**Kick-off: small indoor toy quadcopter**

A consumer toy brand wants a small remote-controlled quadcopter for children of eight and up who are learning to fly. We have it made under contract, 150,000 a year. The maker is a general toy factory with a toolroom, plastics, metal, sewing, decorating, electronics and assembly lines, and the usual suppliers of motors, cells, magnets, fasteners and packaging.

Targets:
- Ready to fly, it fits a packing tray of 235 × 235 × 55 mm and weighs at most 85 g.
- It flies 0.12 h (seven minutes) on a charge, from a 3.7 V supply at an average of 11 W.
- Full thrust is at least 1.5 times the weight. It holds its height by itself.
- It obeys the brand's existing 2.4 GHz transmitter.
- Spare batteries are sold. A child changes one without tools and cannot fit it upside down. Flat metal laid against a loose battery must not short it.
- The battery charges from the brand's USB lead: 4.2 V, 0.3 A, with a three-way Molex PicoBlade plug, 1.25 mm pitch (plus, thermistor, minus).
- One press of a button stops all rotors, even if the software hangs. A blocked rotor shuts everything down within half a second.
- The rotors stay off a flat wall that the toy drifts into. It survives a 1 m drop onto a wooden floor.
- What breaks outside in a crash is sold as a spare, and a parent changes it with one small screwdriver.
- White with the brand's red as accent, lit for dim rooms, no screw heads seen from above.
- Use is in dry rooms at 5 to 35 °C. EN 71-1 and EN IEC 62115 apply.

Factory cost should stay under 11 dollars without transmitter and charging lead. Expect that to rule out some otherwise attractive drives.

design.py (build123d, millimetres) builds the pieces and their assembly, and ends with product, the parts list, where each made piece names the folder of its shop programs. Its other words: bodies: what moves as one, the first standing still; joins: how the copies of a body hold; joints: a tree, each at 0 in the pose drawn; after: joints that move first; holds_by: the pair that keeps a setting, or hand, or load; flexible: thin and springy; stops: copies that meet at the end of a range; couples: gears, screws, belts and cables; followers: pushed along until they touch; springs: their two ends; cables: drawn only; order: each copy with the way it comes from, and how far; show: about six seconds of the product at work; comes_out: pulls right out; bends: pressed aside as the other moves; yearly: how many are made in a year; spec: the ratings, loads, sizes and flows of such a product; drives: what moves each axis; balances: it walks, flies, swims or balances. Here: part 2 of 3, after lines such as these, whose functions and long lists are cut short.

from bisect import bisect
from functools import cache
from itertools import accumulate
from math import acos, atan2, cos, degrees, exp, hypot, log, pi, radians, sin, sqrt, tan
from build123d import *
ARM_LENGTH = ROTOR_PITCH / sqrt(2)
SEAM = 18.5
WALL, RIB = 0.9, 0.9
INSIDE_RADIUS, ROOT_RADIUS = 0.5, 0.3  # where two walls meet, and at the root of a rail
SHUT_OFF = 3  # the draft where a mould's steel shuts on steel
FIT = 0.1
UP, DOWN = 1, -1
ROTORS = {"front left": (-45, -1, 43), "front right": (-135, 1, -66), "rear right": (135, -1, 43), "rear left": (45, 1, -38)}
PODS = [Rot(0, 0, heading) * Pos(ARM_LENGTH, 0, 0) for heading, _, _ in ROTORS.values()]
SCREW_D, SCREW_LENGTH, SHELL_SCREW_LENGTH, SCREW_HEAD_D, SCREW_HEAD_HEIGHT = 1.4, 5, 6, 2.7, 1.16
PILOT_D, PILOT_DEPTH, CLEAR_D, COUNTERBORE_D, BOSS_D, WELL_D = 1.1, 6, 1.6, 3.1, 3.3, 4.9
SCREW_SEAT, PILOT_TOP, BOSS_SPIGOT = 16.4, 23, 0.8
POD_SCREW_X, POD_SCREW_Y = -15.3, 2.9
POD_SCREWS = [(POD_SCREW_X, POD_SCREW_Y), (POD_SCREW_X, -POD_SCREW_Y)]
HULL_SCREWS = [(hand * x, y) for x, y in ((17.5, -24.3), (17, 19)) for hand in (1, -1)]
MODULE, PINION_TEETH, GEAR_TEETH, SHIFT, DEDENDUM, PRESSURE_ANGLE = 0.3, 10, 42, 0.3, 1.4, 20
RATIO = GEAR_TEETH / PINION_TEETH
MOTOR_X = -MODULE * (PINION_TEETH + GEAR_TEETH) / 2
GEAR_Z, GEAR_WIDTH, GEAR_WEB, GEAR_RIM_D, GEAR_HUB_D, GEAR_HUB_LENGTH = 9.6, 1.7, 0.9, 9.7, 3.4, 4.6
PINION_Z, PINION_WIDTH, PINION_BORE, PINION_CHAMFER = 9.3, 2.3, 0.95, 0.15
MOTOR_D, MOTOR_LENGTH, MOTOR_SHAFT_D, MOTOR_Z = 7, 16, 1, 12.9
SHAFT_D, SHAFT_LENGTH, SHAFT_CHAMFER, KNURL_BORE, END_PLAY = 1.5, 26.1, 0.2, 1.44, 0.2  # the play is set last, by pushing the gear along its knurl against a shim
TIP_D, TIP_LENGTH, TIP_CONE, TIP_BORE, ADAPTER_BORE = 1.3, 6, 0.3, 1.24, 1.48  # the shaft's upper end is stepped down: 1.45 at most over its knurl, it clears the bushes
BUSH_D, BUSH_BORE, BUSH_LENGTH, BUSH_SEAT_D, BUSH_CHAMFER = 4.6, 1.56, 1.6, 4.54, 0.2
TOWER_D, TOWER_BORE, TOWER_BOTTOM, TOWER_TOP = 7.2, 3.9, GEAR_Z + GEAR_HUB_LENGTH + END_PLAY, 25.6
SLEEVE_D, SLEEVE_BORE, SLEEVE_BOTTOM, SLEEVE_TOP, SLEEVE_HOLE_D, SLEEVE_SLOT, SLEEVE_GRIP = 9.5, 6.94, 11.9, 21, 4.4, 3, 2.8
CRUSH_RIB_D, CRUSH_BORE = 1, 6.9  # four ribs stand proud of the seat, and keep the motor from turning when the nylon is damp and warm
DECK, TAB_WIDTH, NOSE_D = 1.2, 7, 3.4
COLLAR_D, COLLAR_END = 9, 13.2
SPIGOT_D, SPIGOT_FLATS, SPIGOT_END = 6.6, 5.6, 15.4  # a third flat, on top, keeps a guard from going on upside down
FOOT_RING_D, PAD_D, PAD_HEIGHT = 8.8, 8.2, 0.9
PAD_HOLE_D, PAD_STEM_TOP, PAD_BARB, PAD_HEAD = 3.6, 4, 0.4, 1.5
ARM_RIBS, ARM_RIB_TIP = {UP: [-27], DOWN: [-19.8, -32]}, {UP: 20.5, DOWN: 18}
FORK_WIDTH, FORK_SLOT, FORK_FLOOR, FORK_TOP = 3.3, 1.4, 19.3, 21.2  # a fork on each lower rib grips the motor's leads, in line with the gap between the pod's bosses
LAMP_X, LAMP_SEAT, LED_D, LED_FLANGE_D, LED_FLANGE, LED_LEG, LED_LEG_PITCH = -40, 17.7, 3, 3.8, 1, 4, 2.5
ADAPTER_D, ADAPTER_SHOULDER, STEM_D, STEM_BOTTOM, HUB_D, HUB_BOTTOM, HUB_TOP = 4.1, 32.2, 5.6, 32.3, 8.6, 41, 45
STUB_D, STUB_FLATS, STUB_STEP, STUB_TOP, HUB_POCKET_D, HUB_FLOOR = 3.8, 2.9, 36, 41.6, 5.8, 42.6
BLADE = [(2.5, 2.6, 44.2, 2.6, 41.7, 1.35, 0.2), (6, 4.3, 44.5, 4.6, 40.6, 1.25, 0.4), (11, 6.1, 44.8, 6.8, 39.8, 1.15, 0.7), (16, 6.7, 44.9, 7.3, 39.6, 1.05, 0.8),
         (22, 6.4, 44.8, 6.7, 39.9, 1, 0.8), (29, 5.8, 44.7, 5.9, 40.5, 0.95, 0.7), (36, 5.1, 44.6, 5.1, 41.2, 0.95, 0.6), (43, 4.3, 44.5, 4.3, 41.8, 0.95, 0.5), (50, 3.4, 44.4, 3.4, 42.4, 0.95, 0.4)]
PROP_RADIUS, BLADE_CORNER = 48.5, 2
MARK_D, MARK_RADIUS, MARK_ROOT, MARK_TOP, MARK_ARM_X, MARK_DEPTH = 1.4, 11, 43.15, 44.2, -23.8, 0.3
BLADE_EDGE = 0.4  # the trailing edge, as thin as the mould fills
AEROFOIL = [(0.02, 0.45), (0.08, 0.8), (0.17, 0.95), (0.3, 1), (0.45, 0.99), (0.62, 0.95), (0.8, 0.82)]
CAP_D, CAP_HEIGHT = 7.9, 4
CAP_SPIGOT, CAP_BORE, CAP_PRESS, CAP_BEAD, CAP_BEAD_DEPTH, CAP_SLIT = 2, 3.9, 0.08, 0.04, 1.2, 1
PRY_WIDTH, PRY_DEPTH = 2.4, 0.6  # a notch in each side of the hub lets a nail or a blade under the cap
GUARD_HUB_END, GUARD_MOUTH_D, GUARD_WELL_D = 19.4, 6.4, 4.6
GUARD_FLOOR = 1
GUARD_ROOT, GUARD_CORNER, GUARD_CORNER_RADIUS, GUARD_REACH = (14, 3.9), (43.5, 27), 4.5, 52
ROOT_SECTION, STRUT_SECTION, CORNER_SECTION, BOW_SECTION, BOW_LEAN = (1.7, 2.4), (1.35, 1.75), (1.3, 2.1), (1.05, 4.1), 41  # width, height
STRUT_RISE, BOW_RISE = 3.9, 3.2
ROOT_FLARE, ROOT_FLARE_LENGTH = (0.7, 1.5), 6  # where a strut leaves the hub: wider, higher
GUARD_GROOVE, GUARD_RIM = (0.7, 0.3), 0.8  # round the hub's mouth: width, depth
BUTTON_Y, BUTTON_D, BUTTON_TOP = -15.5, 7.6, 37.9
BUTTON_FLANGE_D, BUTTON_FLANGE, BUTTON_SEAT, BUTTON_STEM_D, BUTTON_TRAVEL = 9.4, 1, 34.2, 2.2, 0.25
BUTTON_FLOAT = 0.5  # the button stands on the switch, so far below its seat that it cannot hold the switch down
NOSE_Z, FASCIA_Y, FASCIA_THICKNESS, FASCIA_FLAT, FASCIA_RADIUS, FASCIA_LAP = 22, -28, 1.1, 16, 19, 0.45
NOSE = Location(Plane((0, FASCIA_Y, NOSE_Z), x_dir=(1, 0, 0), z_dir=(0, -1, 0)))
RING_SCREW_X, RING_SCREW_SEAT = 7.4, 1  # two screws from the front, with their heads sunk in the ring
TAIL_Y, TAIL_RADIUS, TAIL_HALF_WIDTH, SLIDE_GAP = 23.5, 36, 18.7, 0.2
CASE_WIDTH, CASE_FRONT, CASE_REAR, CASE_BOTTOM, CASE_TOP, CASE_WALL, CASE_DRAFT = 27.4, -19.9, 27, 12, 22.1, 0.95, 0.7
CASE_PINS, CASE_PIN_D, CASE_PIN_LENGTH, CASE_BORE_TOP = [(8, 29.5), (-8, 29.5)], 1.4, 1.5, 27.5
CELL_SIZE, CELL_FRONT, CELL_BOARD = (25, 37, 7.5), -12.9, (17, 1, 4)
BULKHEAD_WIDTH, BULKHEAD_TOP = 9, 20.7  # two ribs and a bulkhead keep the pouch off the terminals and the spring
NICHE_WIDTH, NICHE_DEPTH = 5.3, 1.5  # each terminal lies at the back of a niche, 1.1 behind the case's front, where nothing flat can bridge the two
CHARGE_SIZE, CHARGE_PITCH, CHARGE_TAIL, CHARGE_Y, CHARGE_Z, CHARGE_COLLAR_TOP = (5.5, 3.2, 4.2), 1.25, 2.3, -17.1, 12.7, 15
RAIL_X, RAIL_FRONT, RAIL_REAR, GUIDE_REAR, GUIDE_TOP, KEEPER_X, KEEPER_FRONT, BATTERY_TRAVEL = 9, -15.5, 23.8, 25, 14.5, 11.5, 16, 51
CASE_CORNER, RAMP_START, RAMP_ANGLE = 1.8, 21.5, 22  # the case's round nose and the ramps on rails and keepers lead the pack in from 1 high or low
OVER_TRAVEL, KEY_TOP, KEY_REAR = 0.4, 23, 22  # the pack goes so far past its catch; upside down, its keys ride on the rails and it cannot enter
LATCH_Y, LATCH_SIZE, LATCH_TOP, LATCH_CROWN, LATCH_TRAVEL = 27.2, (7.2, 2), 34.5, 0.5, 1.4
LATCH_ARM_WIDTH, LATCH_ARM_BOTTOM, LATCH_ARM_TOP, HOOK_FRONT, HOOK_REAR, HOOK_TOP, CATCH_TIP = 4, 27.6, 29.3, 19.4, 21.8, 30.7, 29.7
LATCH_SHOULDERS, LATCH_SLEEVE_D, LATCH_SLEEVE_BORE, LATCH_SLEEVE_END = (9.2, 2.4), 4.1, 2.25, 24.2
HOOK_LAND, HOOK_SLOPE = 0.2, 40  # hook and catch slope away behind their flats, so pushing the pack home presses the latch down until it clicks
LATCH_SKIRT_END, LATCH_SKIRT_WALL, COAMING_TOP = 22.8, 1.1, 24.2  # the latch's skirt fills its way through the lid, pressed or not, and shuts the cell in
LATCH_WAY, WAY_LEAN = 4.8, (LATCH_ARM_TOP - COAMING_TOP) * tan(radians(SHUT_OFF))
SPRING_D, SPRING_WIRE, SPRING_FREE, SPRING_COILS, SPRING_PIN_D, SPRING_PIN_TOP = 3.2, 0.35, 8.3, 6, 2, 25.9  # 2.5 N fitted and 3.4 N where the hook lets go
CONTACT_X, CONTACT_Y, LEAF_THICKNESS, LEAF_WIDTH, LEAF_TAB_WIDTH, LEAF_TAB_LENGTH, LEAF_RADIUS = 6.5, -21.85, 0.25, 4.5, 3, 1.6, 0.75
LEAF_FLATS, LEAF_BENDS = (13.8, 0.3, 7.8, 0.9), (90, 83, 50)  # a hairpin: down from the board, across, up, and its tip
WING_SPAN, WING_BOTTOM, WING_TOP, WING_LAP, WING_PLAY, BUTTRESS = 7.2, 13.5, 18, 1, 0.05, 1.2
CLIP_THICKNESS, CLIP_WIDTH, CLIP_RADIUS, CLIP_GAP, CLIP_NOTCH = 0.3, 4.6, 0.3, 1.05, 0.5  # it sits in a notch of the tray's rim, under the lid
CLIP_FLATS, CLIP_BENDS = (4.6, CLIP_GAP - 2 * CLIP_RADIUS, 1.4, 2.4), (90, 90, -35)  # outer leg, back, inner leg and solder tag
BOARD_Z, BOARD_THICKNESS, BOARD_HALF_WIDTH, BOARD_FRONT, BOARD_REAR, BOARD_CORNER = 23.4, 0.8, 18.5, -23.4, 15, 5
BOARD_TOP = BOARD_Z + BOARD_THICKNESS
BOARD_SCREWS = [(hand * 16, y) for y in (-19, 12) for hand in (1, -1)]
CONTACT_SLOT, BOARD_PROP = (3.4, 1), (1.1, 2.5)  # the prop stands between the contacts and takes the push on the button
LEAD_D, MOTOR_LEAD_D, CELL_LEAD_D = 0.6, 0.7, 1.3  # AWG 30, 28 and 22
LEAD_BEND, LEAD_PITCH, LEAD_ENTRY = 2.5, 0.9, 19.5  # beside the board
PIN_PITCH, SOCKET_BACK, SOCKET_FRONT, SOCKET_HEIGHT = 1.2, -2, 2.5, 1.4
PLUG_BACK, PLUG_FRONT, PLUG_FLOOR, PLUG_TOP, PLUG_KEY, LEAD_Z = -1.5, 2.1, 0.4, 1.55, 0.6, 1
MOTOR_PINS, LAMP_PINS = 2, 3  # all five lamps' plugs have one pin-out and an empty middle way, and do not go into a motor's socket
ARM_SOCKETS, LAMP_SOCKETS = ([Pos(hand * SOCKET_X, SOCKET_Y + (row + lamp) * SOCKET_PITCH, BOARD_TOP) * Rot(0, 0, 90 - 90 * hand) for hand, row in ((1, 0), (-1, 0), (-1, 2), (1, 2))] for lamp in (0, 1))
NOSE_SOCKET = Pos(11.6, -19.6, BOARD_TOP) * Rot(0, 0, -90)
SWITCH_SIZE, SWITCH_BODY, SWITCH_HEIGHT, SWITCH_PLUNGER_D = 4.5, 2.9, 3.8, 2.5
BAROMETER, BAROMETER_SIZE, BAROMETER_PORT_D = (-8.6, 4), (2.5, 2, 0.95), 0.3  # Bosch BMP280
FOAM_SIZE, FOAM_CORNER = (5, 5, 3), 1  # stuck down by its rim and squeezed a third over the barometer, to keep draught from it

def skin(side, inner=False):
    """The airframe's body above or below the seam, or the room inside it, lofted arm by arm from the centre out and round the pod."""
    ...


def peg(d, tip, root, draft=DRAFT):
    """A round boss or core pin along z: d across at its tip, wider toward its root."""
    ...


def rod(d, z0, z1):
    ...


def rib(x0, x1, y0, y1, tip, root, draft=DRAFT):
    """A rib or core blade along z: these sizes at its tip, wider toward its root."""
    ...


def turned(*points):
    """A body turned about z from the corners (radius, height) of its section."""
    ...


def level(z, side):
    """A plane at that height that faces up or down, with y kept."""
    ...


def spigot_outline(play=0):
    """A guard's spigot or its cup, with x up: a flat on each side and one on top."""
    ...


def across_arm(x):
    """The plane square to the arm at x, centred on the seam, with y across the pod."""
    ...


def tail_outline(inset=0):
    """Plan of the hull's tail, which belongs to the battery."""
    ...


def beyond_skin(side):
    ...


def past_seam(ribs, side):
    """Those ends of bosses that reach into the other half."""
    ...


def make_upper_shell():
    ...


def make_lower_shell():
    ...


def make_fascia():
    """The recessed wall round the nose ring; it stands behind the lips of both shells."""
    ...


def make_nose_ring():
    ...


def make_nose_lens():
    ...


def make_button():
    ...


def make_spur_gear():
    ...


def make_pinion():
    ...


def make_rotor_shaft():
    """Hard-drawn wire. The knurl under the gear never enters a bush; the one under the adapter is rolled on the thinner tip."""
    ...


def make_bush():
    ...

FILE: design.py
def make_carrier():
    """Nylon, which bears the bushes' oil and the motor's warmth. It holds the motor and the two bushes side by side. Each bush is shut in between its shoulder and the gear or adapter.
    The tab is clamped between the shells; the nose lies in their spigot and takes the guard's screw."""
    with BuildPart() as p:
        with BuildSketch(Plane.XY.offset(SEAM - DECK)):
            with Locations((POD_SCREW_X, 0)):
                Rectangle(BOSS_D + 0.8, TAB_WIDTH)
            Polygon((POD_SCREW_X, -POD_SCREW_Y), (0, -POD_SCREW_Y), (COLLAR_END - 4, -1), (COLLAR_END - 4, 1), (0, POD_SCREW_Y), (POD_SCREW_X, POD_SCREW_Y), align=None)
            with Locations(*[(x, y * 1.5) for x, y in POD_SCREWS]):
                SlotCenterToCenter(POD_SCREW_Y, CLEAR_D, rotation=90, mode=Mode.SUBTRACT)
        extrude(amount=DECK)
        for x, d, bottom, top in ((0, TOWER_D, TOWER_BOTTOM, TOWER_TOP), (MOTOR_X, SLEEVE_D, SLEEVE_BOTTOM, SLEEVE_TOP)):
            with Locations((x, 0)):
                add(turned((0, bottom), (d / 2 - 0.1, bottom), (d / 2, SEAM), (d / 2 - 0.1, top), (0, top)))
        add([rib(MOTOR_X, 0, -RIB / 2, RIB / 2, z, SEAM) for z in (TOWER_BOTTOM, SLEEVE_TOP - 0.5)])
        with BuildSketch(across_arm(TOWER_D / 2 - 1)):
            Circle(NOSE_D / 2)
        extrude(amount=SPIGOT_END - TOWER_D / 2 + 1)
        with BuildSketch(across_arm(SPIGOT_END)):
            Circle(PILOT_D / 2)
        extrude(amount=-PILOT_DEPTH, mode=Mode.SUBTRACT)
        seat, bore = BUSH_SEAT_D / 2, TOWER_BORE / 2
        add(turned((0, TOWER_BOTTOM), (seat + 0.15, TOWER_BOTTOM), (seat, TOWER_BOTTOM + 0.3), (seat, TOWER_BOTTOM + BUSH_LENGTH), (bore + 0.05, TOWER_BOTTOM + BUSH_LENGTH), (bore, SEAM),
                   (bore + 0.08, TOWER_TOP - BUSH_LENGTH), (seat, TOWER_TOP - BUSH_LENGTH), (seat, TOWER_TOP - 0.3), (seat + 0.15, TOWER_TOP), (0, TOWER_TOP)), mode=Mode.SUBTRACT)
        grip, seat_top = SLEEVE_BORE / 2, MOTOR_Z + SLEEVE_GRIP
        with Locations((MOTOR_X, 0)):
            add(turned((0, SLEEVE_BOTTOM), (SLEEVE_HOLE_D / 2, SLEEVE_BOTTOM), (SLEEVE_HOLE_D / 2, MOTOR_Z), (grip, MOTOR_Z), (grip, seat_top), (grip + 0.13, seat_top + 0.3), (grip + 0.24, SLEEVE_TOP), (0, SLEEVE_TOP)), mode=Mode.SUBTRACT)
            add(rib(-SLEEVE_SLOT / 2, SLEEVE_SLOT / 2, -SLEEVE_D, SLEEVE_D, SEAM + 0.5, SLEEVE_TOP + 1), mode=Mode.SUBTRACT)
            r = CRUSH_RIB_D / 2
            with PolarLocations(CRUSH_BORE / 2 + r, 4, 45):
                add(turned((0, MOTOR_Z), (r, MOTOR_Z), (r, seat_top), (r - 0.09, SLEEVE_TOP - 1), (r / 2, SLEEVE_TOP - 0.2), (0, SLEEVE_TOP - 0.2)))
    return p.part


def stub(play=0):
    """The adapter's tapered end, or its seat in the propeller. Its two flats carry the torque, so the screw carries none."""
    with BuildPart() as p:
        add(peg(STUB_D + play - 0.17, STUB_TOP, ADAPTER_SHOULDER, 0.55))
        for hand in (1, -1):
            add(rib(-STUB_D, STUB_D, hand * (STUB_FLATS + play) / 2, hand * STUB_D, STUB_STEP + play, STUB_TOP + 1, 0.55), mode=Mode.SUBTRACT)
    return p.part


def make_adapter():
    """The grey collar on the shaft: it takes the rotor's weight on the upper bush and keys the propeller."""
    r, tip, top = ADAPTER_BORE / 2, TIP_BORE / 2, GEAR_Z + SHAFT_LENGTH
    with BuildPart() as p:
        add(peg(ADAPTER_D - 0.13, TOWER_TOP, ADAPTER_SHOULDER, 0.55))
        add(stub())
        add(turned((0, TOWER_TOP), (r + 0.2, TOWER_TOP), (r, TOWER_TOP + 0.3), (r, top - TIP_LENGTH), (tip, top - TIP_LENGTH + TIP_CONE), (tip, top), (0, top)), mode=Mode.SUBTRACT)
        add(rod(PILOT_D, HUB_FLOOR - PILOT_DEPTH, STUB_TOP), mode=Mode.SUBTRACT)
    return p.part


def camber_line(row, spin):
    """Leading edge, middle and trailing edge of a blade's section."""
    r, ahead, high, behind, low, _, camber = row
    return Vector(r, spin * ahead, high), Vector(r, spin * (ahead - behind) / 2, (high + low) / 2 + camber), Vector(r, -spin * behind, low)


def aerofoil(row, spin):
    """A blade's section: the thickness is laid on its camber line, from a round nose to a thin trailing edge."""
    camber = Edge.make_three_point_arc(*camber_line(row, spin))
    steps = [*((share, thickness * row[5]) for share, thickness in AEROFOIL), (1, BLADE_EDGE)]
    top, under = ([camber @ share + (0, 0, way * thickness / 2) for share, thickness in steps] for way in (1, -1))
    points = [*top[::-1], camber @ 0, *under]
    return Wire([Edge.make_spline(points, parameters=list(range(len(points)))), Edge.make_line(under[-1], top[-1])])


def blade_loft(spin):
    return Solid.make_loft([aerofoil(row, spin) for row in BLADE])


def blade(spin):
    flank = BLADE[-1][1] + 0.5
    with BuildPart() as p:
        add(blade_loft(spin))
        with BuildSketch(Plane.XY.offset(STEM_BOTTOM)) as s:
            Polygon((0, -4 * flank), (PROP_RADIUS, -0.9 * flank), (PROP_RADIUS, 0.9 * flank), (0, 4 * flank), align=None)
            fillet(s.vertices().group_by(Axis.X)[-1], BLADE_CORNER)
        extrude(amount=20, mode=Mode.INTERSECT)
    return p.part


def cap_bead(seat, top):
    """The ring on the cap's spigot, and its groove in the hub, from below: corners (radius, height)."""
    z = top - CAP_BEAD_DEPTH
    return [(seat, z - 0.45), (seat + CAP_BEAD, z - 0.15), (seat + CAP_BEAD, z + 0.05), (seat, z + 0.25)]


def propeller(spin):
    r = HUB_D / 2
    with BuildPart() as p:
        add(turned((0, STEM_BOTTOM), (STEM_D / 2 - 0.09, STEM_BOTTOM), (STEM_D / 2, HUB_BOTTOM), (r - 0.7, HUB_BOTTOM), (r, HUB_BOTTOM + 0.8), (r, HUB_TOP - 0.3), (r - 0.2, HUB_TOP), (0, HUB_TOP)))
        with PolarLocations(0, 2):
            add(blade(spin))
        if spin < 0:
            with PolarLocations(MARK_RADIUS, 2):
                add(peg(MARK_D, MARK_TOP, MARK_ROOT))
        seat = HUB_POCKET_D / 2
        add(turned((0, HUB_FLOOR), (seat, HUB_FLOOR), *cap_bead(seat, HUB_TOP), (seat, HUB_TOP - 0.3), (seat + 0.2, HUB_TOP), (seat + 0.2, HUB_TOP + 1), (0, HUB_TOP + 1)), mode=Mode.SUBTRACT)
        add([stub(FIT), rod(CLEAR_D, STUB_TOP - 1, HUB_TOP), peg(STUB_D, STEM_BOTTOM + 0.4, STEM_BOTTOM - 0.1, 25)], mode=Mode.SUBTRACT)
        add(rib(-PRY_WIDTH / 2, PRY_WIDTH / 2, -HUB_D, HUB_D, HUB_TOP - PRY_DEPTH, HUB_TOP + 1, 5), mode=Mode.SUBTRACT)
    return p.part


def make_propeller_cw():
    return propeller(-1)


def make_propeller_ccw():
    return propeller(1)


def make_cap():
    r, spigot, bore = CAP_D / 2, (HUB_POCKET_D + CAP_PRESS) / 2, CAP_BORE / 2
    with BuildPart() as p:
        with BuildSketch(Plane.XZ):
            with BuildLine():
                Spline((r, 0), (0.62 * r, 0.66 * CAP_HEIGHT), (0, CAP_HEIGHT), tangents=((-0.15, 1), (-1, 0)))
                Polyline((0, CAP_HEIGHT), (0, CAP_HEIGHT - 1.2), (bore - 0.1, 1.7), (bore, -CAP_SPIGOT), (spigot - 0.15, -CAP_SPIGOT), *cap_bead(spigot, 0), (spigot, 0), (r, 0))
            make_face()
        revolve(axis=Axis.Z)
        add(rib(-CAP_D, CAP_D, -CAP_SLIT / 2, CAP_SLIT / 2, 0, -CAP_SPIGOT - 1), mode=Mode.SUBTRACT)
    return p.part


def bow_share(x):
    """0 along the struts, 1 at the crown of the bow."""
    start = GUARD_CORNER[0] - 4
    return min(max((x - start) / (GUARD_REACH - start), 0), 1)


def guard_height(x):
    return SEAM + STRUT_RISE * (x - GUARD_ROOT[0]) / (GUARD_CORNER[0] - GUARD_ROOT[0]) + BOW_RISE * bow_share(x) ** 1.5


@cache
def guard_stations(count=49):
    """Along the struts and the bow: the plane square to them, and the section's width, height and lean."""
    with BuildSketch() as s:
        with BuildLine():
            (x0, y0), (x1, y1) = GUARD_ROOT, GUARD_CORNER
            Polyline((x1, y1), (x0, y0), (x0, -y0), (x1, -y1))
            ThreePointArc((x1, -y1), (GUARD_REACH, 0), (x1, y1))
        make_face()
        fillet(s.vertices().group_by(Axis.X)[-1], GUARD_CORNER_RADIUS)
    path, stations = Wire(s.edges().sort_by(Axis.X)[1:]), []
    for k in range(count):
        point, way = path @ (k / (count - 1)), path % (k / (count - 1))
        outward = Vector(way.Y, -way.X, 0) * (1 if (path % 0.5).Y > 0 else -1)
        root, corner, arch = max(1 - (point.X - x0) / 18, 0) ** 2, min(max((point.X - x1 + 12) / 10, 0), 1) ** 2, bow_share(point.X)
        sizes = [b + (a - b) * root + (c - b) * corner + (e - c) * arch for a, b, c, e in zip((*ROOT_SECTION, 0), (*STRUT_SECTION, 0), (*CORNER_SECTION, BOW_LEAN / 2), (*BOW_SECTION, BOW_LEAN))]
        flare = max(1 - (point.X - x0) / ROOT_FLARE_LENGTH, 0) ** 1.5
        sizes = [size + more * flare for size, more in zip(sizes, (*ROOT_FLARE, 0))]
        stations.append((Plane((point.X, point.Y, guard_height(point.X)), x_dir=outward, z_dir=outward.cross(Vector(0, 0, 1))), *sizes))
    return stations


def guard_bores():
    """The cup that fits the spigot, and the well round the screw."""
    with BuildPart() as p:
        with BuildSketch(across_arm(COLLAR_END)):
            add(spigot_outline(FIT))
        extrude(amount=SPIGOT_END - COLLAR_END)
    floor, mouth = SPIGOT_END + GUARD_FLOOR, GUARD_MOUTH_D / 2
    well = turned((0, SPIGOT_END), (CLEAR_D / 2, SPIGOT_END), (CLEAR_D / 2, floor), (GUARD_WELL_D / 2, floor), (mouth - 0.3, GUARD_HUB_END - 0.3), (mouth, GUARD_HUB_END), (0, GUARD_HUB_END))
    return p.part, well.moved(Location(across_arm(0)))


def make_guard():
    r, rim, (groove, depth) = COLLAR_D / 2, GUARD_HUB_END - GUARD_RIM, GUARD_GROOVE
    with BuildPart() as p:
        loft([Face(Wire.make_ellipse(height / 2, width / 2)).moved(Location(plane) * Rot(0, 0, 90 + lean)) for plane, width, height, lean in guard_stations()])
        with Locations(across_arm(0)):
            add(turned((0, COLLAR_END), (r, COLLAR_END), (r, rim - groove), (r - depth, rim - groove / 2), (r - 0.1, rim), (r - 0.1, GUARD_HUB_END - 0.3), (r - 0.4, GUARD_HUB_END), (0, GUARD_HUB_END)))
        add(guard_bores(), mode=Mode.SUBTRACT)
    return p.part


def make_foot_pad():
    """Its barbed head is pushed through the pod's floor."""
    r, stem, top = PAD_D / 2, PAD_HOLE_D / 2, PAD_STEM_TOP + PAD_HEAD
    with BuildPart() as p:
        add(turned((0, 0), (r - 0.3, 0), (r, 0.3), (r, PAD_HEIGHT), (stem, PAD_HEIGHT), (stem, PAD_STEM_TOP), (stem + PAD_BARB, PAD_STEM_TOP), (stem + PAD_BARB, PAD_STEM_TOP + 0.3), (stem - PAD_BARB, top), (0, top)))
    return p.part


def case_box(side, inset, rear):
    """Half of the box round the cell, or the room in it. Its long edges are rounded inside and out, so the wall stays even."""
    depth = (CASE_TOP - SEAM if side == UP else SEAM - CASE_BOTTOM) - inset
    z = SEAM + side * depth
    with BuildPart() as p:
        with BuildSketch(level(SEAM, side)) as s:
            with Locations((0, (CASE_FRONT + inset + rear) / 2)):
                Rectangle(CASE_WIDTH - 2 * inset, rear - CASE_FRONT - inset)
            fillet(s.vertices().group_by(Axis.Y)[0], CASE_CORNER - inset)
        extrude(amount=depth, taper=CASE_DRAFT)
        half = NICHE_WIDTH / 2 + inset
        niches = [rib(x - half, x + half, CASE_FRONT - 1, CASE_FRONT + NICHE_DEPTH + inset, SEAM, z + side, CASE_DRAFT) for x in (CONTACT_X, -CONTACT_X)]
        floor = lambda: [edge for edge in p.edges() if abs(edge.center().Z - z) < 0.01 and edge.center().Y < rear - 1]
        if inset:
            add(niches, mode=Mode.SUBTRACT)
            fillet(floor(), INSIDE_RADIUS)
        else:
            fillet(floor(), INSIDE_RADIUS + CASE_WALL)
            add(niches, mode=Mode.SUBTRACT)
    return p.part


def case_tail(side, inner):
    """The battery's piece of the hull's tail, or the room in it."""
    with BuildPart() as p:
        with BuildSketch(level(SEAM, side)) as s:
            add(tail_outline(SLIDE_GAP + inner * CASE_WALL))
            if inner:
                fillet(s.vertices().group_by(Axis.Y)[0], CASE_CORNER - CASE_WALL)
        extrude(amount=17, taper=CASE_DRAFT)
        add(skin(side, True).moved(Pos(0, WALL - CASE_WALL, side * (WALL - CASE_WALL))) if inner else skin(side), mode=Mode.INTERSECT)
        if inner:
            dome_edges = [edge for face in p.faces().sort_by(SortBy.AREA)[-4:].sort_by(Axis.Y)[-2:] for edge in face.edges()]
            fillet([edge for edge in dome_edges if abs(edge.center().X) > 1 and abs(edge.center().Z - SEAM) > 1], INSIDE_RADIUS)
    return p.part


@cache
def case_body(side, inner=False):
    """Half of the battery case with its piece of the tail, or the room in it."""
    with BuildPart() as p:
        add(case_tail(side, inner))
        add(case_box(side, inner * CASE_WALL, CASE_REAR + inner))
        if not inner:
            fillet([edge for edge in p.edges(Select.NEW) if abs(edge.center().Z - SEAM) > 0.5], INSIDE_RADIUS)
        if side == UP and not inner:
            with Locations((RAIL_X, 0), (-RAIL_X, 0)):
                add(rib(-RIB / 2, RIB / 2, CASE_FRONT + NICHE_DEPTH + 0.5, KEY_REAR, KEY_TOP, CASE_TOP - 0.3))
            half = LATCH_WAY / 2 + CASE_WALL
            add(rib(-half, half, HOOK_FRONT - SLIDE_GAP - CASE_WALL - FIT, TAIL_Y + 0.9, COAMING_TOP, CASE_TOP - 0.3))
    return p.part


@cache
def case_ribs(side):
    far = beyond_skin(side)
    with BuildPart() as p:
        with Locations(*CASE_PINS):
            add(peg(BOSS_D, SEAM, far))
            if side == DOWN:
                add(peg(CASE_PIN_D - 0.1, SEAM + CASE_PIN_LENGTH, SEAM, 2))
            else:
                add(peg(CASE_PIN_D - 0.15, CASE_BORE_TOP, SEAM, 0.75), mode=Mode.SUBTRACT)
        if side == UP:
            add(rib(-LATCH_SIZE[0] / 2 - 1.2, LATCH_SIZE[0] / 2 + 1.2, TAIL_Y + 0.5, LATCH_Y + LATCH_SIZE[1] / 2 + 1.2, LATCH_ARM_TOP, far))
        else:
            with Locations((0, LATCH_Y)):
                add(peg(SPRING_D + 0.3, SEAM, far))
                add(peg(SPRING_PIN_D, SPRING_PIN_TOP, SEAM, 0.55))
            end, half = CELL_FRONT + CELL_SIZE[1] + SLIDE_GAP, BULKHEAD_WIDTH / 2
            add([rib(-half, half, end, end + CASE_WALL, BULKHEAD_TOP, far, 0.6), rib(-1.3, 1.3, end + 0.5, LATCH_Y, SEAM, far, 0.6)])
            stop, (length, width, _) = CONTACT_X + (NICHE_WIDTH + CASE_WALL) / 2, CHARGE_SIZE
            with Locations((stop, 0), (-stop, 0)):
                add(rib(-CASE_WALL / 2, CASE_WALL / 2, CASE_FRONT + NICHE_DEPTH + 0.5, CELL_FRONT - SLIDE_GAP, SEAM - 0.5, far, 0.6))
            wall = CASE_WALL + FIT
            add(rib(-length / 2 - wall, length / 2 + wall, CASE_FRONT + 0.5, CHARGE_Y + width / 2 + wall, CHARGE_COLLAR_TOP, far, 0.6))
    return p.part


def case_inside(side):
    with BuildPart() as p:
        add(case_body(side, True))
        add(case_ribs(side), mode=Mode.SUBTRACT)
    return p.part


def lid_openings():
    """The way for the latch's arm and skirt. Above the coaming its sides lean, for the tool to shut on."""
    half, front, rear = LATCH_WAY / 2, HOOK_FRONT - SLIDE_GAP, LATCH_Y - 1
    return [rib(-half, half, front, rear, COAMING_TOP, SEAM, 0.6), rib(WAY_LEAN - half, half - WAY_LEAN, front + WAY_LEAN, rear - WAY_LEAN, LATCH_ARM_TOP, COAMING_TOP, SHUT_OFF)]


def tray_openings():
    """The notches for the terminals, and the charge socket's seat with its mouth."""
    clip, wall = CLIP_WIDTH / 2 + FIT / 2, CASE_FRONT + NICHE_DEPTH
    x, y = (size / 2 + FIT / 4 for size in CHARGE_SIZE[:2])
    return [*(rib(at - clip, at + clip, wall - 0.5, wall + CASE_WALL + 0.5, SEAM - CLIP_NOTCH, SEAM, 3) for at in (CONTACT_X, -CONTACT_X)),
            rib(-x, x, CHARGE_Y - y, CHARGE_Y + y, CHARGE_Z, CHARGE_COLLAR_TOP + 0.5, 0.6), rib(0.3 - x, x - 0.3, CHARGE_Y - y + FIT, CHARGE_Y + y - FIT, CASE_BOTTOM, CHARGE_Z + 0.5)]


def latch_slot():
    x, y = (size / 2 + 0.15 for size in LATCH_SIZE)
    return rib(-x, x, LATCH_Y - y, LATCH_Y + y, LATCH_ARM_TOP, LATCH_TOP, 0.6)


def make_battery_tray():
    with BuildPart() as p:
        add(case_body(DOWN))
        add([case_inside(DOWN), *tray_openings()], mode=Mode.SUBTRACT)
        add(past_seam(case_ribs(DOWN), DOWN))
    return p.part


def make_battery_lid():
    with BuildPart() as p:
        add(case_body(UP))
        add([case_inside(UP), latch_slot(), *lid_openings()], mode=Mode.SUBTRACT)
    return p.part


def make_latch():
    """The red tab on the tail, of acetal, which slides on the ABS of catch and case. Pressed down, its hook passes under the catch of the upper shell.
    It runs in the lid's slot and on the tray's pin, which is also its lower stop; its shoulders bear on the lid on both sides of the spring."""
    with BuildPart() as p:
        with BuildSketch(Plane.XY.offset(LATCH_ARM_BOTTOM)):
            with Locations((0, LATCH_Y)):
                RectangleRounded(*LATCH_SIZE, 0.5)
        extrude(amount=LATCH_TOP - LATCH_ARM_BOTTOM + 1, taper=0.6)
        crown = LATCH_SIZE[0] ** 2 / (8 * LATCH_CROWN)
        with Locations((0, LATCH_Y, LATCH_TOP - crown)):
            Cylinder(crown, 2 * LATCH_SIZE[1], rotation=(90, 0, 0), mode=Mode.INTERSECT)
        fillet(p.faces().sort_by(Axis.Z)[-1].edges(), 0.35)
        with BuildSketch(Plane.YZ):
            crest = HOOK_REAR - HOOK_LAND
            nose = HOOK_TOP - (crest - HOOK_FRONT) * tan(radians(HOOK_SLOPE))
            Polygon((LATCH_Y, LATCH_ARM_BOTTOM), (LATCH_Y, LATCH_ARM_TOP), (HOOK_REAR, LATCH_ARM_TOP), (HOOK_REAR, HOOK_TOP), (crest, HOOK_TOP), (HOOK_FRONT, nose), (HOOK_FRONT, LATCH_ARM_BOTTOM), align=None)
        extrude(amount=LATCH_ARM_WIDTH / 2, both=True)
        half, rear = LATCH_ARM_WIDTH / 2, LATCH_Y - LATCH_SLEEVE_D / 2
        with BuildSketch(level(LATCH_ARM_BOTTOM, DOWN)):
            with Locations((0, HOOK_FRONT)):
                Rectangle(LATCH_ARM_WIDTH, rear + 0.2 - HOOK_FRONT, align=(Align.CENTER, Align.MIN))
        extrude(amount=LATCH_ARM_BOTTOM - LATCH_SKIRT_END, taper=0.6)
        add(rib(LATCH_SKIRT_WALL - half, half - LATCH_SKIRT_WALL, HOOK_FRONT + LATCH_SKIRT_WALL, rear - RIB, LATCH_ARM_BOTTOM, LATCH_SKIRT_END, 0.6), mode=Mode.SUBTRACT)
        with Locations((0, LATCH_Y)):
            length, width = LATCH_SHOULDERS
            add(rib(-length / 2, length / 2, -width / 2, width / 2, LATCH_ARM_TOP, LATCH_ARM_BOTTOM))
            add([peg(LATCH_SLEEVE_D, LATCH_SLEEVE_END, LATCH_ARM_BOTTOM), peg(LATCH_SLEEVE_D + 0.2, LATCH_ARM_BOTTOM + 1, LATCH_ARM_BOTTOM)])
            add(peg(LATCH_SLEEVE_BORE, SPRING_PIN_TOP + LATCH_TRAVEL, SEAM, 0.55), mode=Mode.SUBTRACT)
    return p.part


def make_latch_spring():
    with BuildPart() as p:
        Cylinder(SPRING_D / 2, LATCH_SLEEVE_END - SEAM, align=(Align.CENTER, Align.CENTER, Align.MIN))
        Hole(SPRING_D / 2 - SPRING_WIRE)
    return p.part


def strip(flats, bends, radius, thickness):
    """Section of a bent strip, (along, up): its underside starts at the origin; a positive bend folds up."""
    with BuildSketch() as s:
        with BuildLine():
            ends = []
            for height in (0, thickness):
                edge = Line((0, height), (flats[0], height))
                for flat, bend in zip(flats[1:], bends):
                    edge = JernArc(edge @ 1, edge % 1, radius + (thickness - height if bend > 0 else height), bend)
                    edge = Line(edge @ 1, edge @ 1 + (edge % 1) * flat)
                ends.append(edge @ 1)
            Line(*ends)
            Line((0, 0), (0, thickness))
        make_face()
    return s.sketch


def contact_edge():
    """One edge of a contact's back, (across, down from the board): tab, shoulder and wing."""
    tab, leaf, wing = LEAF_TAB_WIDTH / 2, LEAF_WIDTH / 2, WING_SPAN / 2
    top, bottom = BOARD_Z - WING_TOP, BOARD_Z - WING_BOTTOM
    return [(tab - 0.4, -LEAF_TAB_LENGTH), (tab, 0.4 - LEAF_TAB_LENGTH), (tab, 0), (leaf, 0), (leaf, top), (wing, top), (wing, bottom - 0.3), (wing - 0.3, bottom), (leaf, bottom)]


def make_contact():
    """A hairpin spring that presses on the battery's terminal. Its wings hold it in the lower shell, and its tab reaches up through the board."""
    with BuildPart() as p:
        with BuildSketch(Plane.YZ):
            add(strip(LEAF_FLATS, LEAF_BENDS, LEAF_RADIUS, LEAF_THICKNESS))
        extrude(amount=LEAF_WIDTH / 2, both=True)
        with BuildSketch():
            side = contact_edge()
            Polygon(*side, *[(-x, y) for x, y in side[::-1]], align=None)
        extrude(amount=LEAF_THICKNESS)
    return p.part


def make_terminal():
    """A clip over the back wall of a niche in the battery's tray. The cell's lead is soldered to its tag before it goes on."""
    with BuildPart() as p:
        with BuildSketch(Plane.YZ):
            add(strip(CLIP_FLATS, CLIP_BENDS, CLIP_RADIUS, CLIP_THICKNESS))
        extrude(amount=CLIP_WIDTH / 2, both=True)
    return p.part


def make_board():
    with BuildPart() as p:
        with BuildSketch():
            with Locations((0, (BOARD_FRONT + BOARD_REAR) / 2)):
                RectangleRounded(2 * BOARD_HALF_WIDTH, BOARD_REAR - BOARD_FRONT, BOARD_CORNER)
            with Locations(*BOARD_SCREWS):
                Circle(CLEAR_D / 2, mode=Mode.SUBTRACT)
            with Locations((CONTACT_X, CONTACT_Y), (-CONTACT_X, CONTACT_Y)):
                SlotOverall(*CONTACT_SLOT, mode=Mode.SUBTRACT)
        extrude(amount=BOARD_THICKNESS)
    return p.part


def make_foam():
    with BuildPart() as p:
        with BuildSketch():
            RectangleRounded(*FOAM_SIZE[:2], FOAM_CORNER)
        extrude(amount=FOAM_SIZE[2])
    return p.part


# Bought parts


def make_motor_stator():
    with BuildPart() as p:
        Cylinder(MOTOR_D / 2, MOTOR_LENGTH, align=(Align.CENTER, Align.CENTER, Align.MIN))
        chamfer(p.edges().filter_by(GeomType.CIRCLE), 0.3)
        add(rod(2.6, -0.6, 0))
        add(rod(MOTOR_SHAFT_D + 0.04, -1, MOTOR_LENGTH - 2), mode=Mode.SUBTRACT)
    return p.part


def make_motor_rotor():
    """The knurl on the end of the bought motor's shaft is drawn plain"""
    with BuildPart() as p:
        add(rod(MOTOR_SHAFT_D, PINION_Z - MOTOR_Z, MOTOR_LENGTH - 2.05))
        chamfer(p.edges().sort_by(Axis.Z)[0], 0.1)
    return p.part


def make_cell():
    with BuildPart() as p:
        Box(*CELL_SIZE, align=(Align.CENTER, Align.MIN, Align.MIN))
        fillet(p.edges().filter_by(Axis.Y), 1.5)
        with Locations((0, 0, CELL_SIZE[2] / 2)):
            Box(*CELL_BOARD, align=(Align.CENTER, Align.MAX, Align.CENTER))
    return p.part


def make_charge_socket():
    length, width, height = CHARGE_SIZE
    with BuildPart() as p:
        Box(length, width, height, align=(Align.CENTER, Align.CENTER, Align.MIN))
        Box(length - 1.1, width - 0.9, height - 1.2, align=(Align.CENTER, Align.CENTER, Align.MIN), mode=Mode.SUBTRACT)
        with Locations((0, 0, 0.8)), GridLocations(CHARGE_PITCH, 0, 3, 1):
            Box(0.3, 0.3, height + CHARGE_TAIL - 0.8, align=(Align.CENTER, Align.CENTER, Align.MIN))
    return p.part


def make_led():
    r, shoulder = LED_D / 2, 3.66
    with BuildPart() as p:
        add([rod(LED_FLANGE_D, 0, LED_FLANGE), rod(LED_D, 0, shoulder)])
        with Locations((0, 0, shoulder)):
            Sphere(r, arc_size1=0, align=None)
        with GridLocations(LED_LEG_PITCH, 0, 2, 1):
            Box(0.5, 0.5, LED_LEG, align=(Align.CENTER, Align.CENTER, Align.MAX))
    return p.part


def make_switch_body():
    with BuildPart() as p:
        Box(SWITCH_SIZE, SWITCH_SIZE, SWITCH_BODY, align=(Align.CENTER, Align.CENTER, Align.MIN))
        with GridLocations(0, 3, 1, 2):
            Box(7.5, 0.7, 0.25, align=(Align.CENTER, Align.CENTER, Align.MIN))
        add(rod(SWITCH_PLUNGER_D + FIT, 1, SWITCH_BODY), mode=Mode.SUBTRACT)
    return p.part


def make_switch_plunger():
    with BuildPart() as p:
        add(rod(SWITCH_PLUNGER_D, 1 + BUTTON_TRAVEL, SWITCH_HEIGHT))
    return p.part

def make_barometer():
    with BuildPart() as p:
        Box(*BAROMETER_SIZE, align=(Align.CENTER, Align.CENTER, Align.MIN))
        with Locations((0.7, 0.45, BAROMETER_SIZE[2])):
            Hole(BAROMETER_PORT_D / 2, 0.2)
    return p.part


def plug_outline(pins, grow=0):
    """One corner is cut off as the key."""
    half, back, front = PIN_PITCH * pins / 2 + 0.3 + grow, PLUG_BACK - grow, PLUG_FRONT + grow
    with BuildSketch() as s:
        Polygon((back + PLUG_KEY, -half), (front, -half), (front, half), (back, half), (back, PLUG_KEY - half), align=None)
    return s.sketch


def make_socket(pins):
    with BuildPart() as p:
        with Locations((SOCKET_BACK, 0)):
            Box(SOCKET_FRONT - SOCKET_BACK, PIN_PITCH * pins + 1.8, SOCKET_HEIGHT, align=(Align.MIN, Align.CENTER, Align.MIN))
        extrude(Plane.XY.offset(PLUG_FLOOR) * plug_outline(pins), SOCKET_HEIGHT, mode=Mode.SUBTRACT)
        with Locations((SOCKET_FRONT, 0, PLUG_FLOOR + 0.25)):
            Box(2, PIN_PITCH * pins - 0.4, SOCKET_HEIGHT, align=(Align.CENTER, Align.CENTER, Align.MIN), mode=Mode.SUBTRACT)
    return p.part


def make_plug(pins):
    with BuildPart() as p:
        extrude(Plane.XY.offset(PLUG_FLOOR) * plug_outline(pins, 0.01), PLUG_TOP - PLUG_FLOOR)
        chamfer(p.faces().sort_by(Axis.Z)[0].edges(), 0.15)
    return p.part


def make_screw(length):
    r, head = SCREW_D / 2, SCREW_HEAD_D / 2
    with BuildPart() as p:
        add(turned((0, -length), (0.15, -length), (r, 1.12 - length), (r, 0), (head, 0), (head, 0.67), (0.95, SCREW_HEAD_HEIGHT), (0, SCREW_HEAD_HEIGHT)))
        with BuildSketch(Plane.XY.offset(SCREW_HEAD_HEIGHT)):
            Rectangle(1.5, 0.35)
            Rectangle(0.35, 1.5)
        extrude(amount=-0.6, mode=Mode.SUBTRACT)
    return p.part


# Where the rotors stand, turned to their blades' angles, and where the battery's terminals sit
HUBS = [Pos(pod.position) * Rot(0, 0, angle) for pod, (_, _, angle) in zip(PODS, ROTORS.values())]
SPINS = [spin for _, spin, _ in ROTORS.values()]
CELL_Z = CASE_BOTTOM + CASE_WALL
CLIP_Y, CLIP_Z = CASE_FRONT + NICHE_DEPTH - CLIP_THICKNESS - (CLIP_GAP - CASE_WALL) / 2, SEAM - FIT / 2 - CLIP_THICKNESS - CLIP_RADIUS - CLIP_FLATS[0]

if __name__ == "__main__":
    carrier, stator, armature, pinion, gear, shaft, bush = make_carrier(), make_motor_stator(), make_motor_rotor(), make_pinion(), make_spur_gear(), make_rotor_shaft(), make_bush()
    adapter, propeller_cw, propeller_ccw, cap, guard, pad = make_adapter(), make_propeller_cw(), make_propeller_ccw(), make_cap(), make_guard(), make_foot_pad()
    screw, shell_screw, led, contact, terminal = make_screw(SCREW_LENGTH), make_screw(SHELL_SCREW_LENGTH), make_led(), make_contact(), make_terminal()
    socket, plug, lamp_socket, lamp_plug = make_socket(MOTOR_PINS), make_plug(MOTOR_PINS), make_socket(LAMP_PINS), make_plug(LAMP_PINS)
    assembly = Compound(children=[
        Location() * make_lower_shell(),  # Lower shell-1
        Location() * make_upper_shell(),  # Upper shell-1
        NOSE * make_fascia(),  # Fascia-1
        NOSE * make_nose_ring(),  # Nose ring-1
        NOSE * make_nose_lens(),  # Nose lens-1
        NOSE * Pos(0, 0, -FASCIA_THICKNESS - LED_FLANGE) * led,  # Nose lamp-1
        *[NOSE * Pos(x, 0, RING_SCREW_SEAT) * screw for x in (RING_SCREW_X, -RING_SCREW_X)],  # Nose ring screw
        Pos(0, BUTTON_Y) * make_button(),  # Power button-1
        *[pod * carrier for pod in PODS],  # Motor carrier
        *[pod * Pos(MOTOR_X, 0, MOTOR_Z) * stator for pod in PODS],  # Motor stator
        *[pod * Pos(MOTOR_X, 0, MOTOR_Z) * armature for pod in PODS],  # Motor rotor
        *[pod * Pos(MOTOR_X, 0, PINION_Z) * Rot(0, 0, 180 / PINION_TEETH) * pinion for pod in PODS],  # Pinion
        *[pod * Pos(0, 0, GEAR_Z) * gear for pod in PODS],  # Spur gear
        *[pod * Pos(0, 0, GEAR_Z) * shaft for pod in PODS],  # Rotor shaft
        *[pod * Pos(0, 0, z) * bush for z in (TOWER_BOTTOM, TOWER_TOP - BUSH_LENGTH) for pod in PODS],  # Bush
        *[hub * adapter for hub in HUBS],  # Propeller adapter
        *[hub * propeller_cw for hub, spin in zip(HUBS, SPINS) if spin < 0],  # Propeller CW
        *[hub * propeller_ccw for hub, spin in zip(HUBS, SPINS) if spin > 0],  # Propeller CCW
        *[hub * Pos(0, 0, HUB_FLOOR) * screw for hub in HUBS],  # Propeller screw
        *[hub * Pos(0, 0, HUB_TOP) * cap for hub in HUBS],  # Propeller cap
        *[pod * guard for pod in PODS],  # Guard
        *[pod * Location(across_arm(SPIGOT_END + GUARD_FLOOR)) * screw for pod in PODS],  # Guard screw
        *[pod * pad for pod in PODS],  # Foot pad
        *[pod * Pos(LAMP_X, 0, LAMP_SEAT + LED_FLANGE) * Rot(180, 0, 90) * led for pod in PODS],  # Arm lamp
        *[pod * Pos(*at, SCREW_SEAT) * Rot(180, 0, 0) * shell_screw for pod in PODS for at in POD_SCREWS],  # Shell screw
        *[Pos(*at, SCREW_SEAT) * Rot(180, 0, 0) * shell_screw for at in HULL_SCREWS],  # Shell screw
        Pos(0, 0, BOARD_Z) * make_board(),  # Flight board-1
        *[Pos(*at, BOARD_TOP) * screw for at in BOARD_SCREWS],  # Board screw
        Pos(0, BUTTON_Y, BOARD_TOP) * make_switch_body(),  # Power switch-1
        Pos(0, BUTTON_Y, BOARD_TOP) * make_switch_plunger(),  # Switch plunger-1
        *[place * socket for place in ARM_SOCKETS],  # Arm socket
        *[place * plug for place in ARM_SOCKETS],  # Arm plug
        *[place * lamp_socket for place in LAMP_SOCKETS],  # Lamp socket
        *[place * lamp_plug for place in LAMP_SOCKETS],  # Lamp plug
        NOSE_SOCKET * lamp_socket,  # Nose socket-1
        NOSE_SOCKET * lamp_plug,  # Nose plug-1
        Pos(*BAROMETER, BOARD_TOP) * make_barometer(),  # Barometer-1
        Pos(*BAROMETER, BOARD_TOP) * make_foam(),  # Barometer foam-1
        *[Pos(x, CONTACT_Y - LEAF_THICKNESS / 2, BOARD_Z) * Rot(-90, 0, 0) * contact for x in (CONTACT_X, -CONTACT_X)],  # Battery contact
        Location() * make_battery_tray(),  # Battery tray-1
        Location() * make_battery_lid(),  # Battery lid-1
        Pos(0, CELL_FRONT, CELL_Z) * make_cell(),  # Cell-1
        *[Pos(x, CLIP_Y, CLIP_Z) * Rot(90, 180, 0) * terminal for x in (CONTACT_X, -CONTACT_X)],  # Battery terminal
        Pos(0, CHARGE_Y, CHARGE_Z) * make_charge_socket(),  # Charge socket-1
        Location() * make_latch(),  # Battery latch-1
        Pos(0, LATCH_Y, SEAM) * make_latch_spring(),  # Latch spring-1
    ])


def lead(colour, points, body="frame", d=LEAD_D):
    """A wire through points; a point may be followed by its own direction."""
    spots = [Vector(p[:3]) for p in points]
    ways = [Vector(p[3:]) if len(p) > 3 else (spots[k + 1] - spots[k]).normalized() + (spots[k] - spots[k - 1]).normalized() for k, p in enumerate(points)]
    return {"d": d, "finish": f"{colour} plastic", "through": [[body, list(spot), list(way.normalized())] for spot, way in zip(spots, ways)]}


def in_pod(arm, points):
    """Points of a lead, each with its direction, from a pod's frame."""
    return [(*(Rot(0, 0, arm) * Pos(ARM_LENGTH + p[0], *p[1:3])).position, *Vector(p[3:]).rotate(Axis.Z, arm)) for p in points]


def to_plug(arm, socket, across, rank, rise):
    """From the root of an arm along the hull's side and round into a plug. rank counts the leads outward from the board."""
    hand, end = (1 if f(radians(arm)) > 0 else -1 for f in (cos, sin))
    x, y, z = socket.position + (hand * PLUG_FRONT, -end * across, LEAD_Z)
    turn = LEAD_BEND + rank * LEAD_PITCH
    lane, start = x + hand * turn, y + end * turn
    if end * start > LEAD_ENTRY - 2 * LEAD_BEND:
        return [(lane, start, z + rise, 0, -end, 0.5), (x, y, z, -hand, 0, 0)]
    return [(lane, end * LEAD_ENTRY, z - 1.6 + rise, -0.1 * hand, -end, 0.2), (lane, start, z, 0, -end, 0), (x, y, z, -hand, 0, 0)]


def motor_leads(arm, spin, socket):
    """Over the motor's edge, between the pod's bosses, through both forks and between the lamp's legs."""
    hand, end = (1 if f(radians(arm)) > 0 else -1 for f in (cos, sin))
    bend, top, run, start, leads = 3.1 * MOTOR_LEAD_D, MOTOR_Z + MOTOR_LENGTH, FORK_FLOOR + MOTOR_LEAD_D / 2 + FIT, MOTOR_X + 0.2, []
    for k, colour in enumerate((("red", "blue") if spin < 0 else ("white", "black"))[::-hand * end]):
        lane = hand * end * (0.5 - k) * MOTOR_LEAD_D
        way = [(start, lane, top, 0, 0, 1), (start - bend, lane, top + bend, -1, 0, 0), (start - 2 * bend, lane, top, 0, 0, -1), (start - 2 * bend, lane, top - 2, 0, 0, -1),
               (ARM_RIBS[DOWN][0] + 1, lane, run, -1, 0, 0), (ARM_RIBS[DOWN][1], lane, run, -1, 0, 0), (LAMP_X, lane, run, -1, 0, 0)]
        leads.append(lead(colour, [*in_pod(arm, way), *to_plug(arm, socket, (k - 0.5) * PIN_PITCH, k + 1 + end, -1)], d=MOTOR_LEAD_D))
    return leads


def lamp_leads(arm, socket):
    """From the legs of an arm's lamp, above the motor's leads."""
    hand, end = (1 if f(radians(arm)) > 0 else -1 for f in (cos, sin))
    legs = [[(LAMP_X - 0.25, hand * end * (0.5 - k) * LED_LEG_PITCH, LAMP_SEAT + LED_LEG, -1, 0, 0)] for k in (0, 1)]
    return [lead(colour, [*in_pod(arm, legs[k]), *to_plug(arm, socket, (2 * k - 1) * PIN_PITCH, k + 1 - end, 0.4)]) for k, colour in enumerate(("black", "red")[::-hand * end])]


def nose_lead(colour, pin):
    """From a leg of the nose lamp up and along the board's front edge into its plug."""
    x, y, z = NOSE_SOCKET.position + (PIN_PITCH * (2 * pin - 1), -PLUG_FRONT, LEAD_Z)
    leg, rise, turn = LED_LEG_PITCH * (pin - 0.5), z - NOSE_Z - 0.25, 3.8 * LEAD_D + pin * PIN_PITCH
    return lead(colour, [(leg, y - turn, z - rise, 0, 0, 1), (leg + rise, y - turn, z, 1, 0, 0), (x - turn, y - turn, z, 1, 0, 0), (x, y, z, 0, 1, 0)])


def cell_lead(colour, hand):
    """From the far end of the protection board across the case's nose to a terminal's tag: 14 long, so that it is soldered clear of case and cell."""
    y, z = CELL_FRONT - CELL_BOARD[1] - CELL_LEAD_D / 2, CELL_Z + CELL_SIZE[2] / 2
    return lead(colour, [(-hand * CONTACT_X, y + 0.4, z + 0.2 + 1.3 * hand, hand, -0.2, 0), (0, y, z + 0.65 + 0.95 * hand, hand, 0, 0), (hand * (CONTACT_X + 1), CLIP_Y + 2.4, z - 1, hand, -0.25, -0.4)], "battery", CELL_LEAD_D)


def charge_lead(colour, pin):
    """From a tail of the charge socket over the cell's leads to the top edge of the protection board."""
    x, y, z = (pin - 1) * CHARGE_PITCH, CELL_FRONT - CELL_BOARD[1] / 2, CELL_Z + (CELL_SIZE[2] + CELL_BOARD[2]) / 2
    return lead(colour, [(x, CHARGE_Y, z, 0, 0, 1), (x, (CHARGE_Y + y) / 2, z + (y - CHARGE_Y) / 2, 0, 1, 0), (x, y, z, 0, 0, -1)], "battery")


def put(copies, way=None, travel=15):
    return {"put": [copies] if isinstance(copies, str) else list(copies), **({"from": list(way), "travel": travel} if way else {})}


def copies(piece, count):
    return [f"{piece}-{k + 1}" for k in range(count)]


def drive_steps(k):
    return [
        {"group": f"axle {k}", "steps": [put(f"Spur gear-{k}"), put(f"Rotor shaft-{k}", ABOVE)]},
        {"group": f"motor {k}", "steps": [put([f"Motor stator-{k}", f"Motor rotor-{k}"]), put(f"Pinion-{k}", BELOW)]},
        {"group": f"drive {k}", "steps": [put(f"Motor carrier-{k}"), put(f"Bush-{k}", BELOW), put(f"Bush-{k + 4}", ABOVE), put(f"@axle {k}", BELOW, 30), put(f"Propeller adapter-{k}", ABOVE), put(f"@motor {k}", ABOVE, 30)]},
    ]


ABOVE, BELOW, BEHIND, AHEAD = (0, 0, 1), (0, 0, -1), (0, 1, 0), (0, -1, 0)
NUMBERED = list(enumerate(ROTORS, 1))
PROPELLERS = ["Propeller CW-1", "Propeller CCW-1", "Propeller CW-2", "Propeller CCW-2"]
SOCKETS, PLUGS = ([*copies(f"Arm {half}", 4), *copies(f"Lamp {half}", 4), f"Nose {half}-1"] for half in ("socket", "plug"))
OUTWARD = [(cos(radians(arm)), sin(radians(arm)), 0) for arm, _, _ in ROTORS.values()]
WHITE, RED = "#f4f3f8 plastic", "#dc2a28 plastic"
SCREW = {"bought": "TAPPING 1.4x5"}
MOTOR = "coreless brushed motor 7 x 16, 3.7 V 1.8 A, 55000 rpm, 0.55 ohm, knurled 1 mm shaft, AWG 28 leads"
SWITCH = "tact switch 4.5 x 4.5 x 3.8, 12 V 50 mA, 1.6 N"

product = {
    "name": "Toy quadcopter",
    "yearly": 150000,
    "pieces": {
        "Lower shell": {"folder": "lower_shell", "material": "ABS", "finish": WHITE},
        "Upper shell": {"folder": "upper_shell", "material": "ABS", "finish": WHITE},
        "Fascia": {"folder": "fascia", "material": "ABS", "finish": WHITE},
        "Nose ring": {"folder": "nose_ring", "material": "ABS", "finish": "#dc2a28 paint"},
        "Nose lens": {"folder": "nose_lens", "material": "PC", "finish": "#85808c plastic"},
        "Power button": {"folder": "power_button", "material": "ABS", "finish": RED},
        "Motor carrier": {"folder": "motor_carrier", "material": "PA6", "finish": WHITE},
        "Pinion": {"folder": "pinion", "material": "PA6", "finish": "white plastic"},
        "Spur gear": {"folder": "spur_gear", "material": "acetal (POM)", "finish": "white plastic"},
        "Rotor shaft": {"folder": "rotor_shaft", "material": "stainless steel 304", "finish": "stainless steel"},
        "Bush": {"folder": "bush", "material": "sintered bronze", "finish": "bronze"},
        "Propeller adapter": {"folder": "propeller_adapter", "material": "acetal (POM)", "finish": "#b4b2bc plastic"},
        "Propeller CW": {"folder": "propeller_cw", "material": "PP", "finish": WHITE},
        "Propeller CCW": {"folder": "propeller_ccw", "material": "PP", "finish": WHITE},
        "Propeller cap": {"folder": "propeller_cap", "material": "ABS", "finish": "chrome"},
        "Guard": {"folder": "guard", "material": "PA6", "finish": WHITE},
        "Foot pad": {"folder": "foot_pad", "material": "TPE", "finish": "black rubber"},
        "Flight board": {"folder": "flight_board", "material": "FR4", "finish": "green plastic"},
        "Barometer foam": {"folder": "barometer_foam", "material": "foam", "finish": "black foam"},
        "Battery contact": {"folder": "battery_contact", "material": "phosphor bronze", "finish": "gold", "flexible": True},
        "Battery tray": {"folder": "battery_tray", "material": "ABS", "finish": WHITE},
        "Battery lid": {"folder": "battery_lid", "material": "ABS", "finish": WHITE},
        "Battery terminal": {"folder": "battery_terminal", "material": "brass C260", "finish": "gold"},
        "Battery latch": {"folder": "battery_latch", "material": "acetal (POM)", "finish": RED},
        "Latch spring": {"folder": "latch_spring", "material": "stainless steel 304", "finish": "stainless steel"},
        "Motor stator": {"bought": MOTOR, "material": "steel", "finish": "nickel", "grams": 2.7},
        "Motor rotor": {"bought": MOTOR, "material": "steel", "finish": "steel", "grams": 0.09},
        "Cell": {"bought": "lithium-polymer cell 3.7 V 500 mAh 25C, 7.5 x 25 x 38, with protection board, thermistor and leads", "finish": "aluminium", "grams": 12.5},
        "Charge socket": {"bought": "keyed socket Molex PicoBlade 53047, 3 pins, 1 A", "finish": "white plastic", "grams": 0.07},
        "Power switch": {"bought": SWITCH, "finish": "black plastic", "grams": 0.1},
        "Switch plunger": {"bought": SWITCH, "finish": "black plastic", "grams": 0.02},
        "Barometer": {"bought": "pressure sensor Bosch BMP280, LGA 2.5 x 2 x 0.95, I2C", "finish": "nickel", "grams": 0.01},
        "Arm socket": {"bought": "socket Molex Pico-EZmate 78171, 2 pins, 3 A", "finish": "white plastic", "grams": 0.03},
        "Arm plug": {"bought": "keyed plug Molex Pico-EZmate 78172, 2 pins, 3 A", "finish": "black plastic", "grams": 0.02},
        "Lamp socket": {"bought": "socket Molex Pico-EZmate 78171, 3 pins, 2 A", "finish": "white plastic", "grams": 0.035},
        "Lamp plug": {"bought": "keyed plug Molex Pico-EZmate 78172, 3 pins, 2 A", "finish": "black plastic", "grams": 0.025},
        "Nose socket": {"bought": "socket Molex Pico-EZmate 78171, 3 pins, 2 A", "finish": "white plastic", "grams": 0.035},
        "Nose plug": {"bought": "keyed plug Molex Pico-EZmate 78172, 3 pins, 2 A", "finish": "black plastic", "grams": 0.025},
        "Nose lamp": {"bought": "LED 3", "finish": "clear"},
        "Arm lamp": {"bought": "LED 3", "finish": "clear"},
        "Shell screw": {"bought": "TAPPING 1.4x6"}, "Board screw": SCREW, "Guard screw": SCREW, "Propeller screw": SCREW, "Nose ring screw": SCREW,
    },
    "bodies": {
        "frame": ["Lower shell-1"],
        **{f"{name} rotor": [f"Spur gear-{k}", f"Rotor shaft-{k}", f"Propeller adapter-{k}", PROPELLERS[k - 1], f"Propeller screw-{k}", f"Propeller cap-{k}"] for k, name in NUMBERED},
        **{f"{name} motor": [f"Motor rotor-{k}", f"Pinion-{k}"] for k, name in NUMBERED},
        "button": ["Power button-1"],
        "switch": ["Switch plunger-1"],
        "battery": ["Battery tray-1", "Battery lid-1", "Cell-1", "Charge socket-1", *copies("Battery terminal", 2), "Latch spring-1"],
        "latch": ["Battery latch-1"],
    },
    "joins": [
        *[[f"{a}-{k}", f"{b}-{k}", "press"] for k, _ in NUMBERED for a, b in (("Motor stator", "Motor carrier"), ("Motor rotor", "Pinion"), ("Rotor shaft", "Spur gear"), ("Rotor shaft", "Propeller adapter"), ("Bush", "Motor carrier"))],
        *[[f"Bush-{k + 4}", f"Motor carrier-{k}", "press"] for k, _ in NUMBERED],
        *[[f"Propeller cap-{k}", PROPELLERS[k - 1], "press"] for k, _ in NUMBERED],  # a slit spigot with a shallow ring; a nail in the hub's notch lifts it off the screw
        *[[f"Foot pad-{k}", "Lower shell-1", "snap"] for k, _ in NUMBERED],
        *[[f"Arm lamp-{k}", "Lower shell-1", "glue"] for k, _ in NUMBERED],
        ["Nose lamp-1", "Fascia-1", "glue"], ["Battery lid-1", "Battery tray-1", "glue"], ["Charge socket-1", "Battery tray-1", "glue"],
        *[[copy, "Flight board-1", "solder"] for copy in ("Power switch-1", "Barometer-1", *copies("Battery contact", 2), *SOCKETS)],
        *[[plug, socket, "press"] for plug, socket in zip(PLUGS, SOCKETS)],  # held by the socket's friction lock, and can be pulled out
        ["Barometer foam-1", "Flight board-1", "glue"], ["Cell-1", "Battery tray-1", "glue"],  # both by double-sided tape
    ],
    "joints": [
        *[{"name": f"{name} rotor", "type": "hinge", "on": "frame", "moves": f"{name} rotor", "at": list((pod * Pos(0, 0, SEAM)).position), "axis": [0, 0, spin]} for name, pod, spin in zip(ROTORS, PODS, SPINS)],
        *[{"name": f"{name} motor", "type": "hinge", "on": "frame", "moves": f"{name} motor", "at": list((pod * Pos(MOTOR_X, 0, SEAM)).position), "axis": [0, 0, spin]} for name, pod, spin in zip(ROTORS, PODS, SPINS)],
        {"name": "button", "type": "slide", "on": "frame", "moves": "button", "at": [0, BUTTON_Y, BUTTON_SEAT], "axis": [0, 0, -1], "range": [-BUTTON_FLOAT, BUTTON_TRAVEL], "holds_by": ["Power button-1", "Switch plunger-1"]},
        {"name": "switch", "type": "slide", "on": "frame", "moves": "switch", "at": [0, BUTTON_Y, BOARD_TOP], "axis": [0, 0, -1], "range": [0, BUTTON_TRAVEL], "holds_by": ["Switch plunger-1", "Power switch-1"]},
        {"name": "battery", "type": "slide", "on": "frame", "moves": "battery", "at": [0, 0, SEAM], "axis": [0, 1, 0], "range": [-OVER_TRAVEL, BATTERY_TRAVEL], "comes_out": True, "after": {"latch": LATCH_TRAVEL}},
        {"name": "latch", "type": "slide", "on": "battery", "moves": "latch", "at": [0, LATCH_Y, LATCH_ARM_TOP], "axis": [0, 0, -1], "range": [0, LATCH_TRAVEL]},
    ],
    "stops": [
        {"joint": "button", "at": -BUTTON_FLOAT, "between": ["Power button-1", "Upper shell-1"]},
        {"joint": "button", "at": BUTTON_TRAVEL, "between": ["Power button-1", "Switch plunger-1"]},
        {"joint": "switch", "at": BUTTON_TRAVEL, "between": ["Switch plunger-1", "Power switch-1"]},
        {"joint": "battery", "at": -OVER_TRAVEL, "between": ["Battery tray-1", "Lower shell-1"]},
        {"joint": "latch", "at": 0, "between": ["Battery latch-1", "Battery lid-1"]},
        {"joint": "latch", "at": LATCH_TRAVEL, "between": ["Battery latch-1", "Battery tray-1"]},
    ],
    "couples": [{"follows": f"{name} motor", "drive": f"{name} rotor", "ratio": -RATIO, "between": [f"Pinion-{k}", f"Spur gear-{k}"]} for k, name in NUMBERED],
    "followers": [{"joint": "switch", "between": ["Switch plunger-1", "Power button-1"], "toward": -1}],
    # At the propeller a drive gives 2.9 mN m at 10,500 rpm, and 6 mN m at its current limit. These blades hover the craft at 6,400 rpm (2 mN m, 0.9 A).
    # At full throttle they hold the drive to 8,700 rpm (3.6 mN m, 1.6 A) and lift 35 g each, 1.8 times the weight in all.
    "drives": [{"joint": f"{name} rotor", "by": [f"Motor stator-{k}", f"Motor rotor-{k}"], "rated": 0.0029, "peak": 0.006, "speed": 63000, "brake": False} for k, name in NUMBERED],
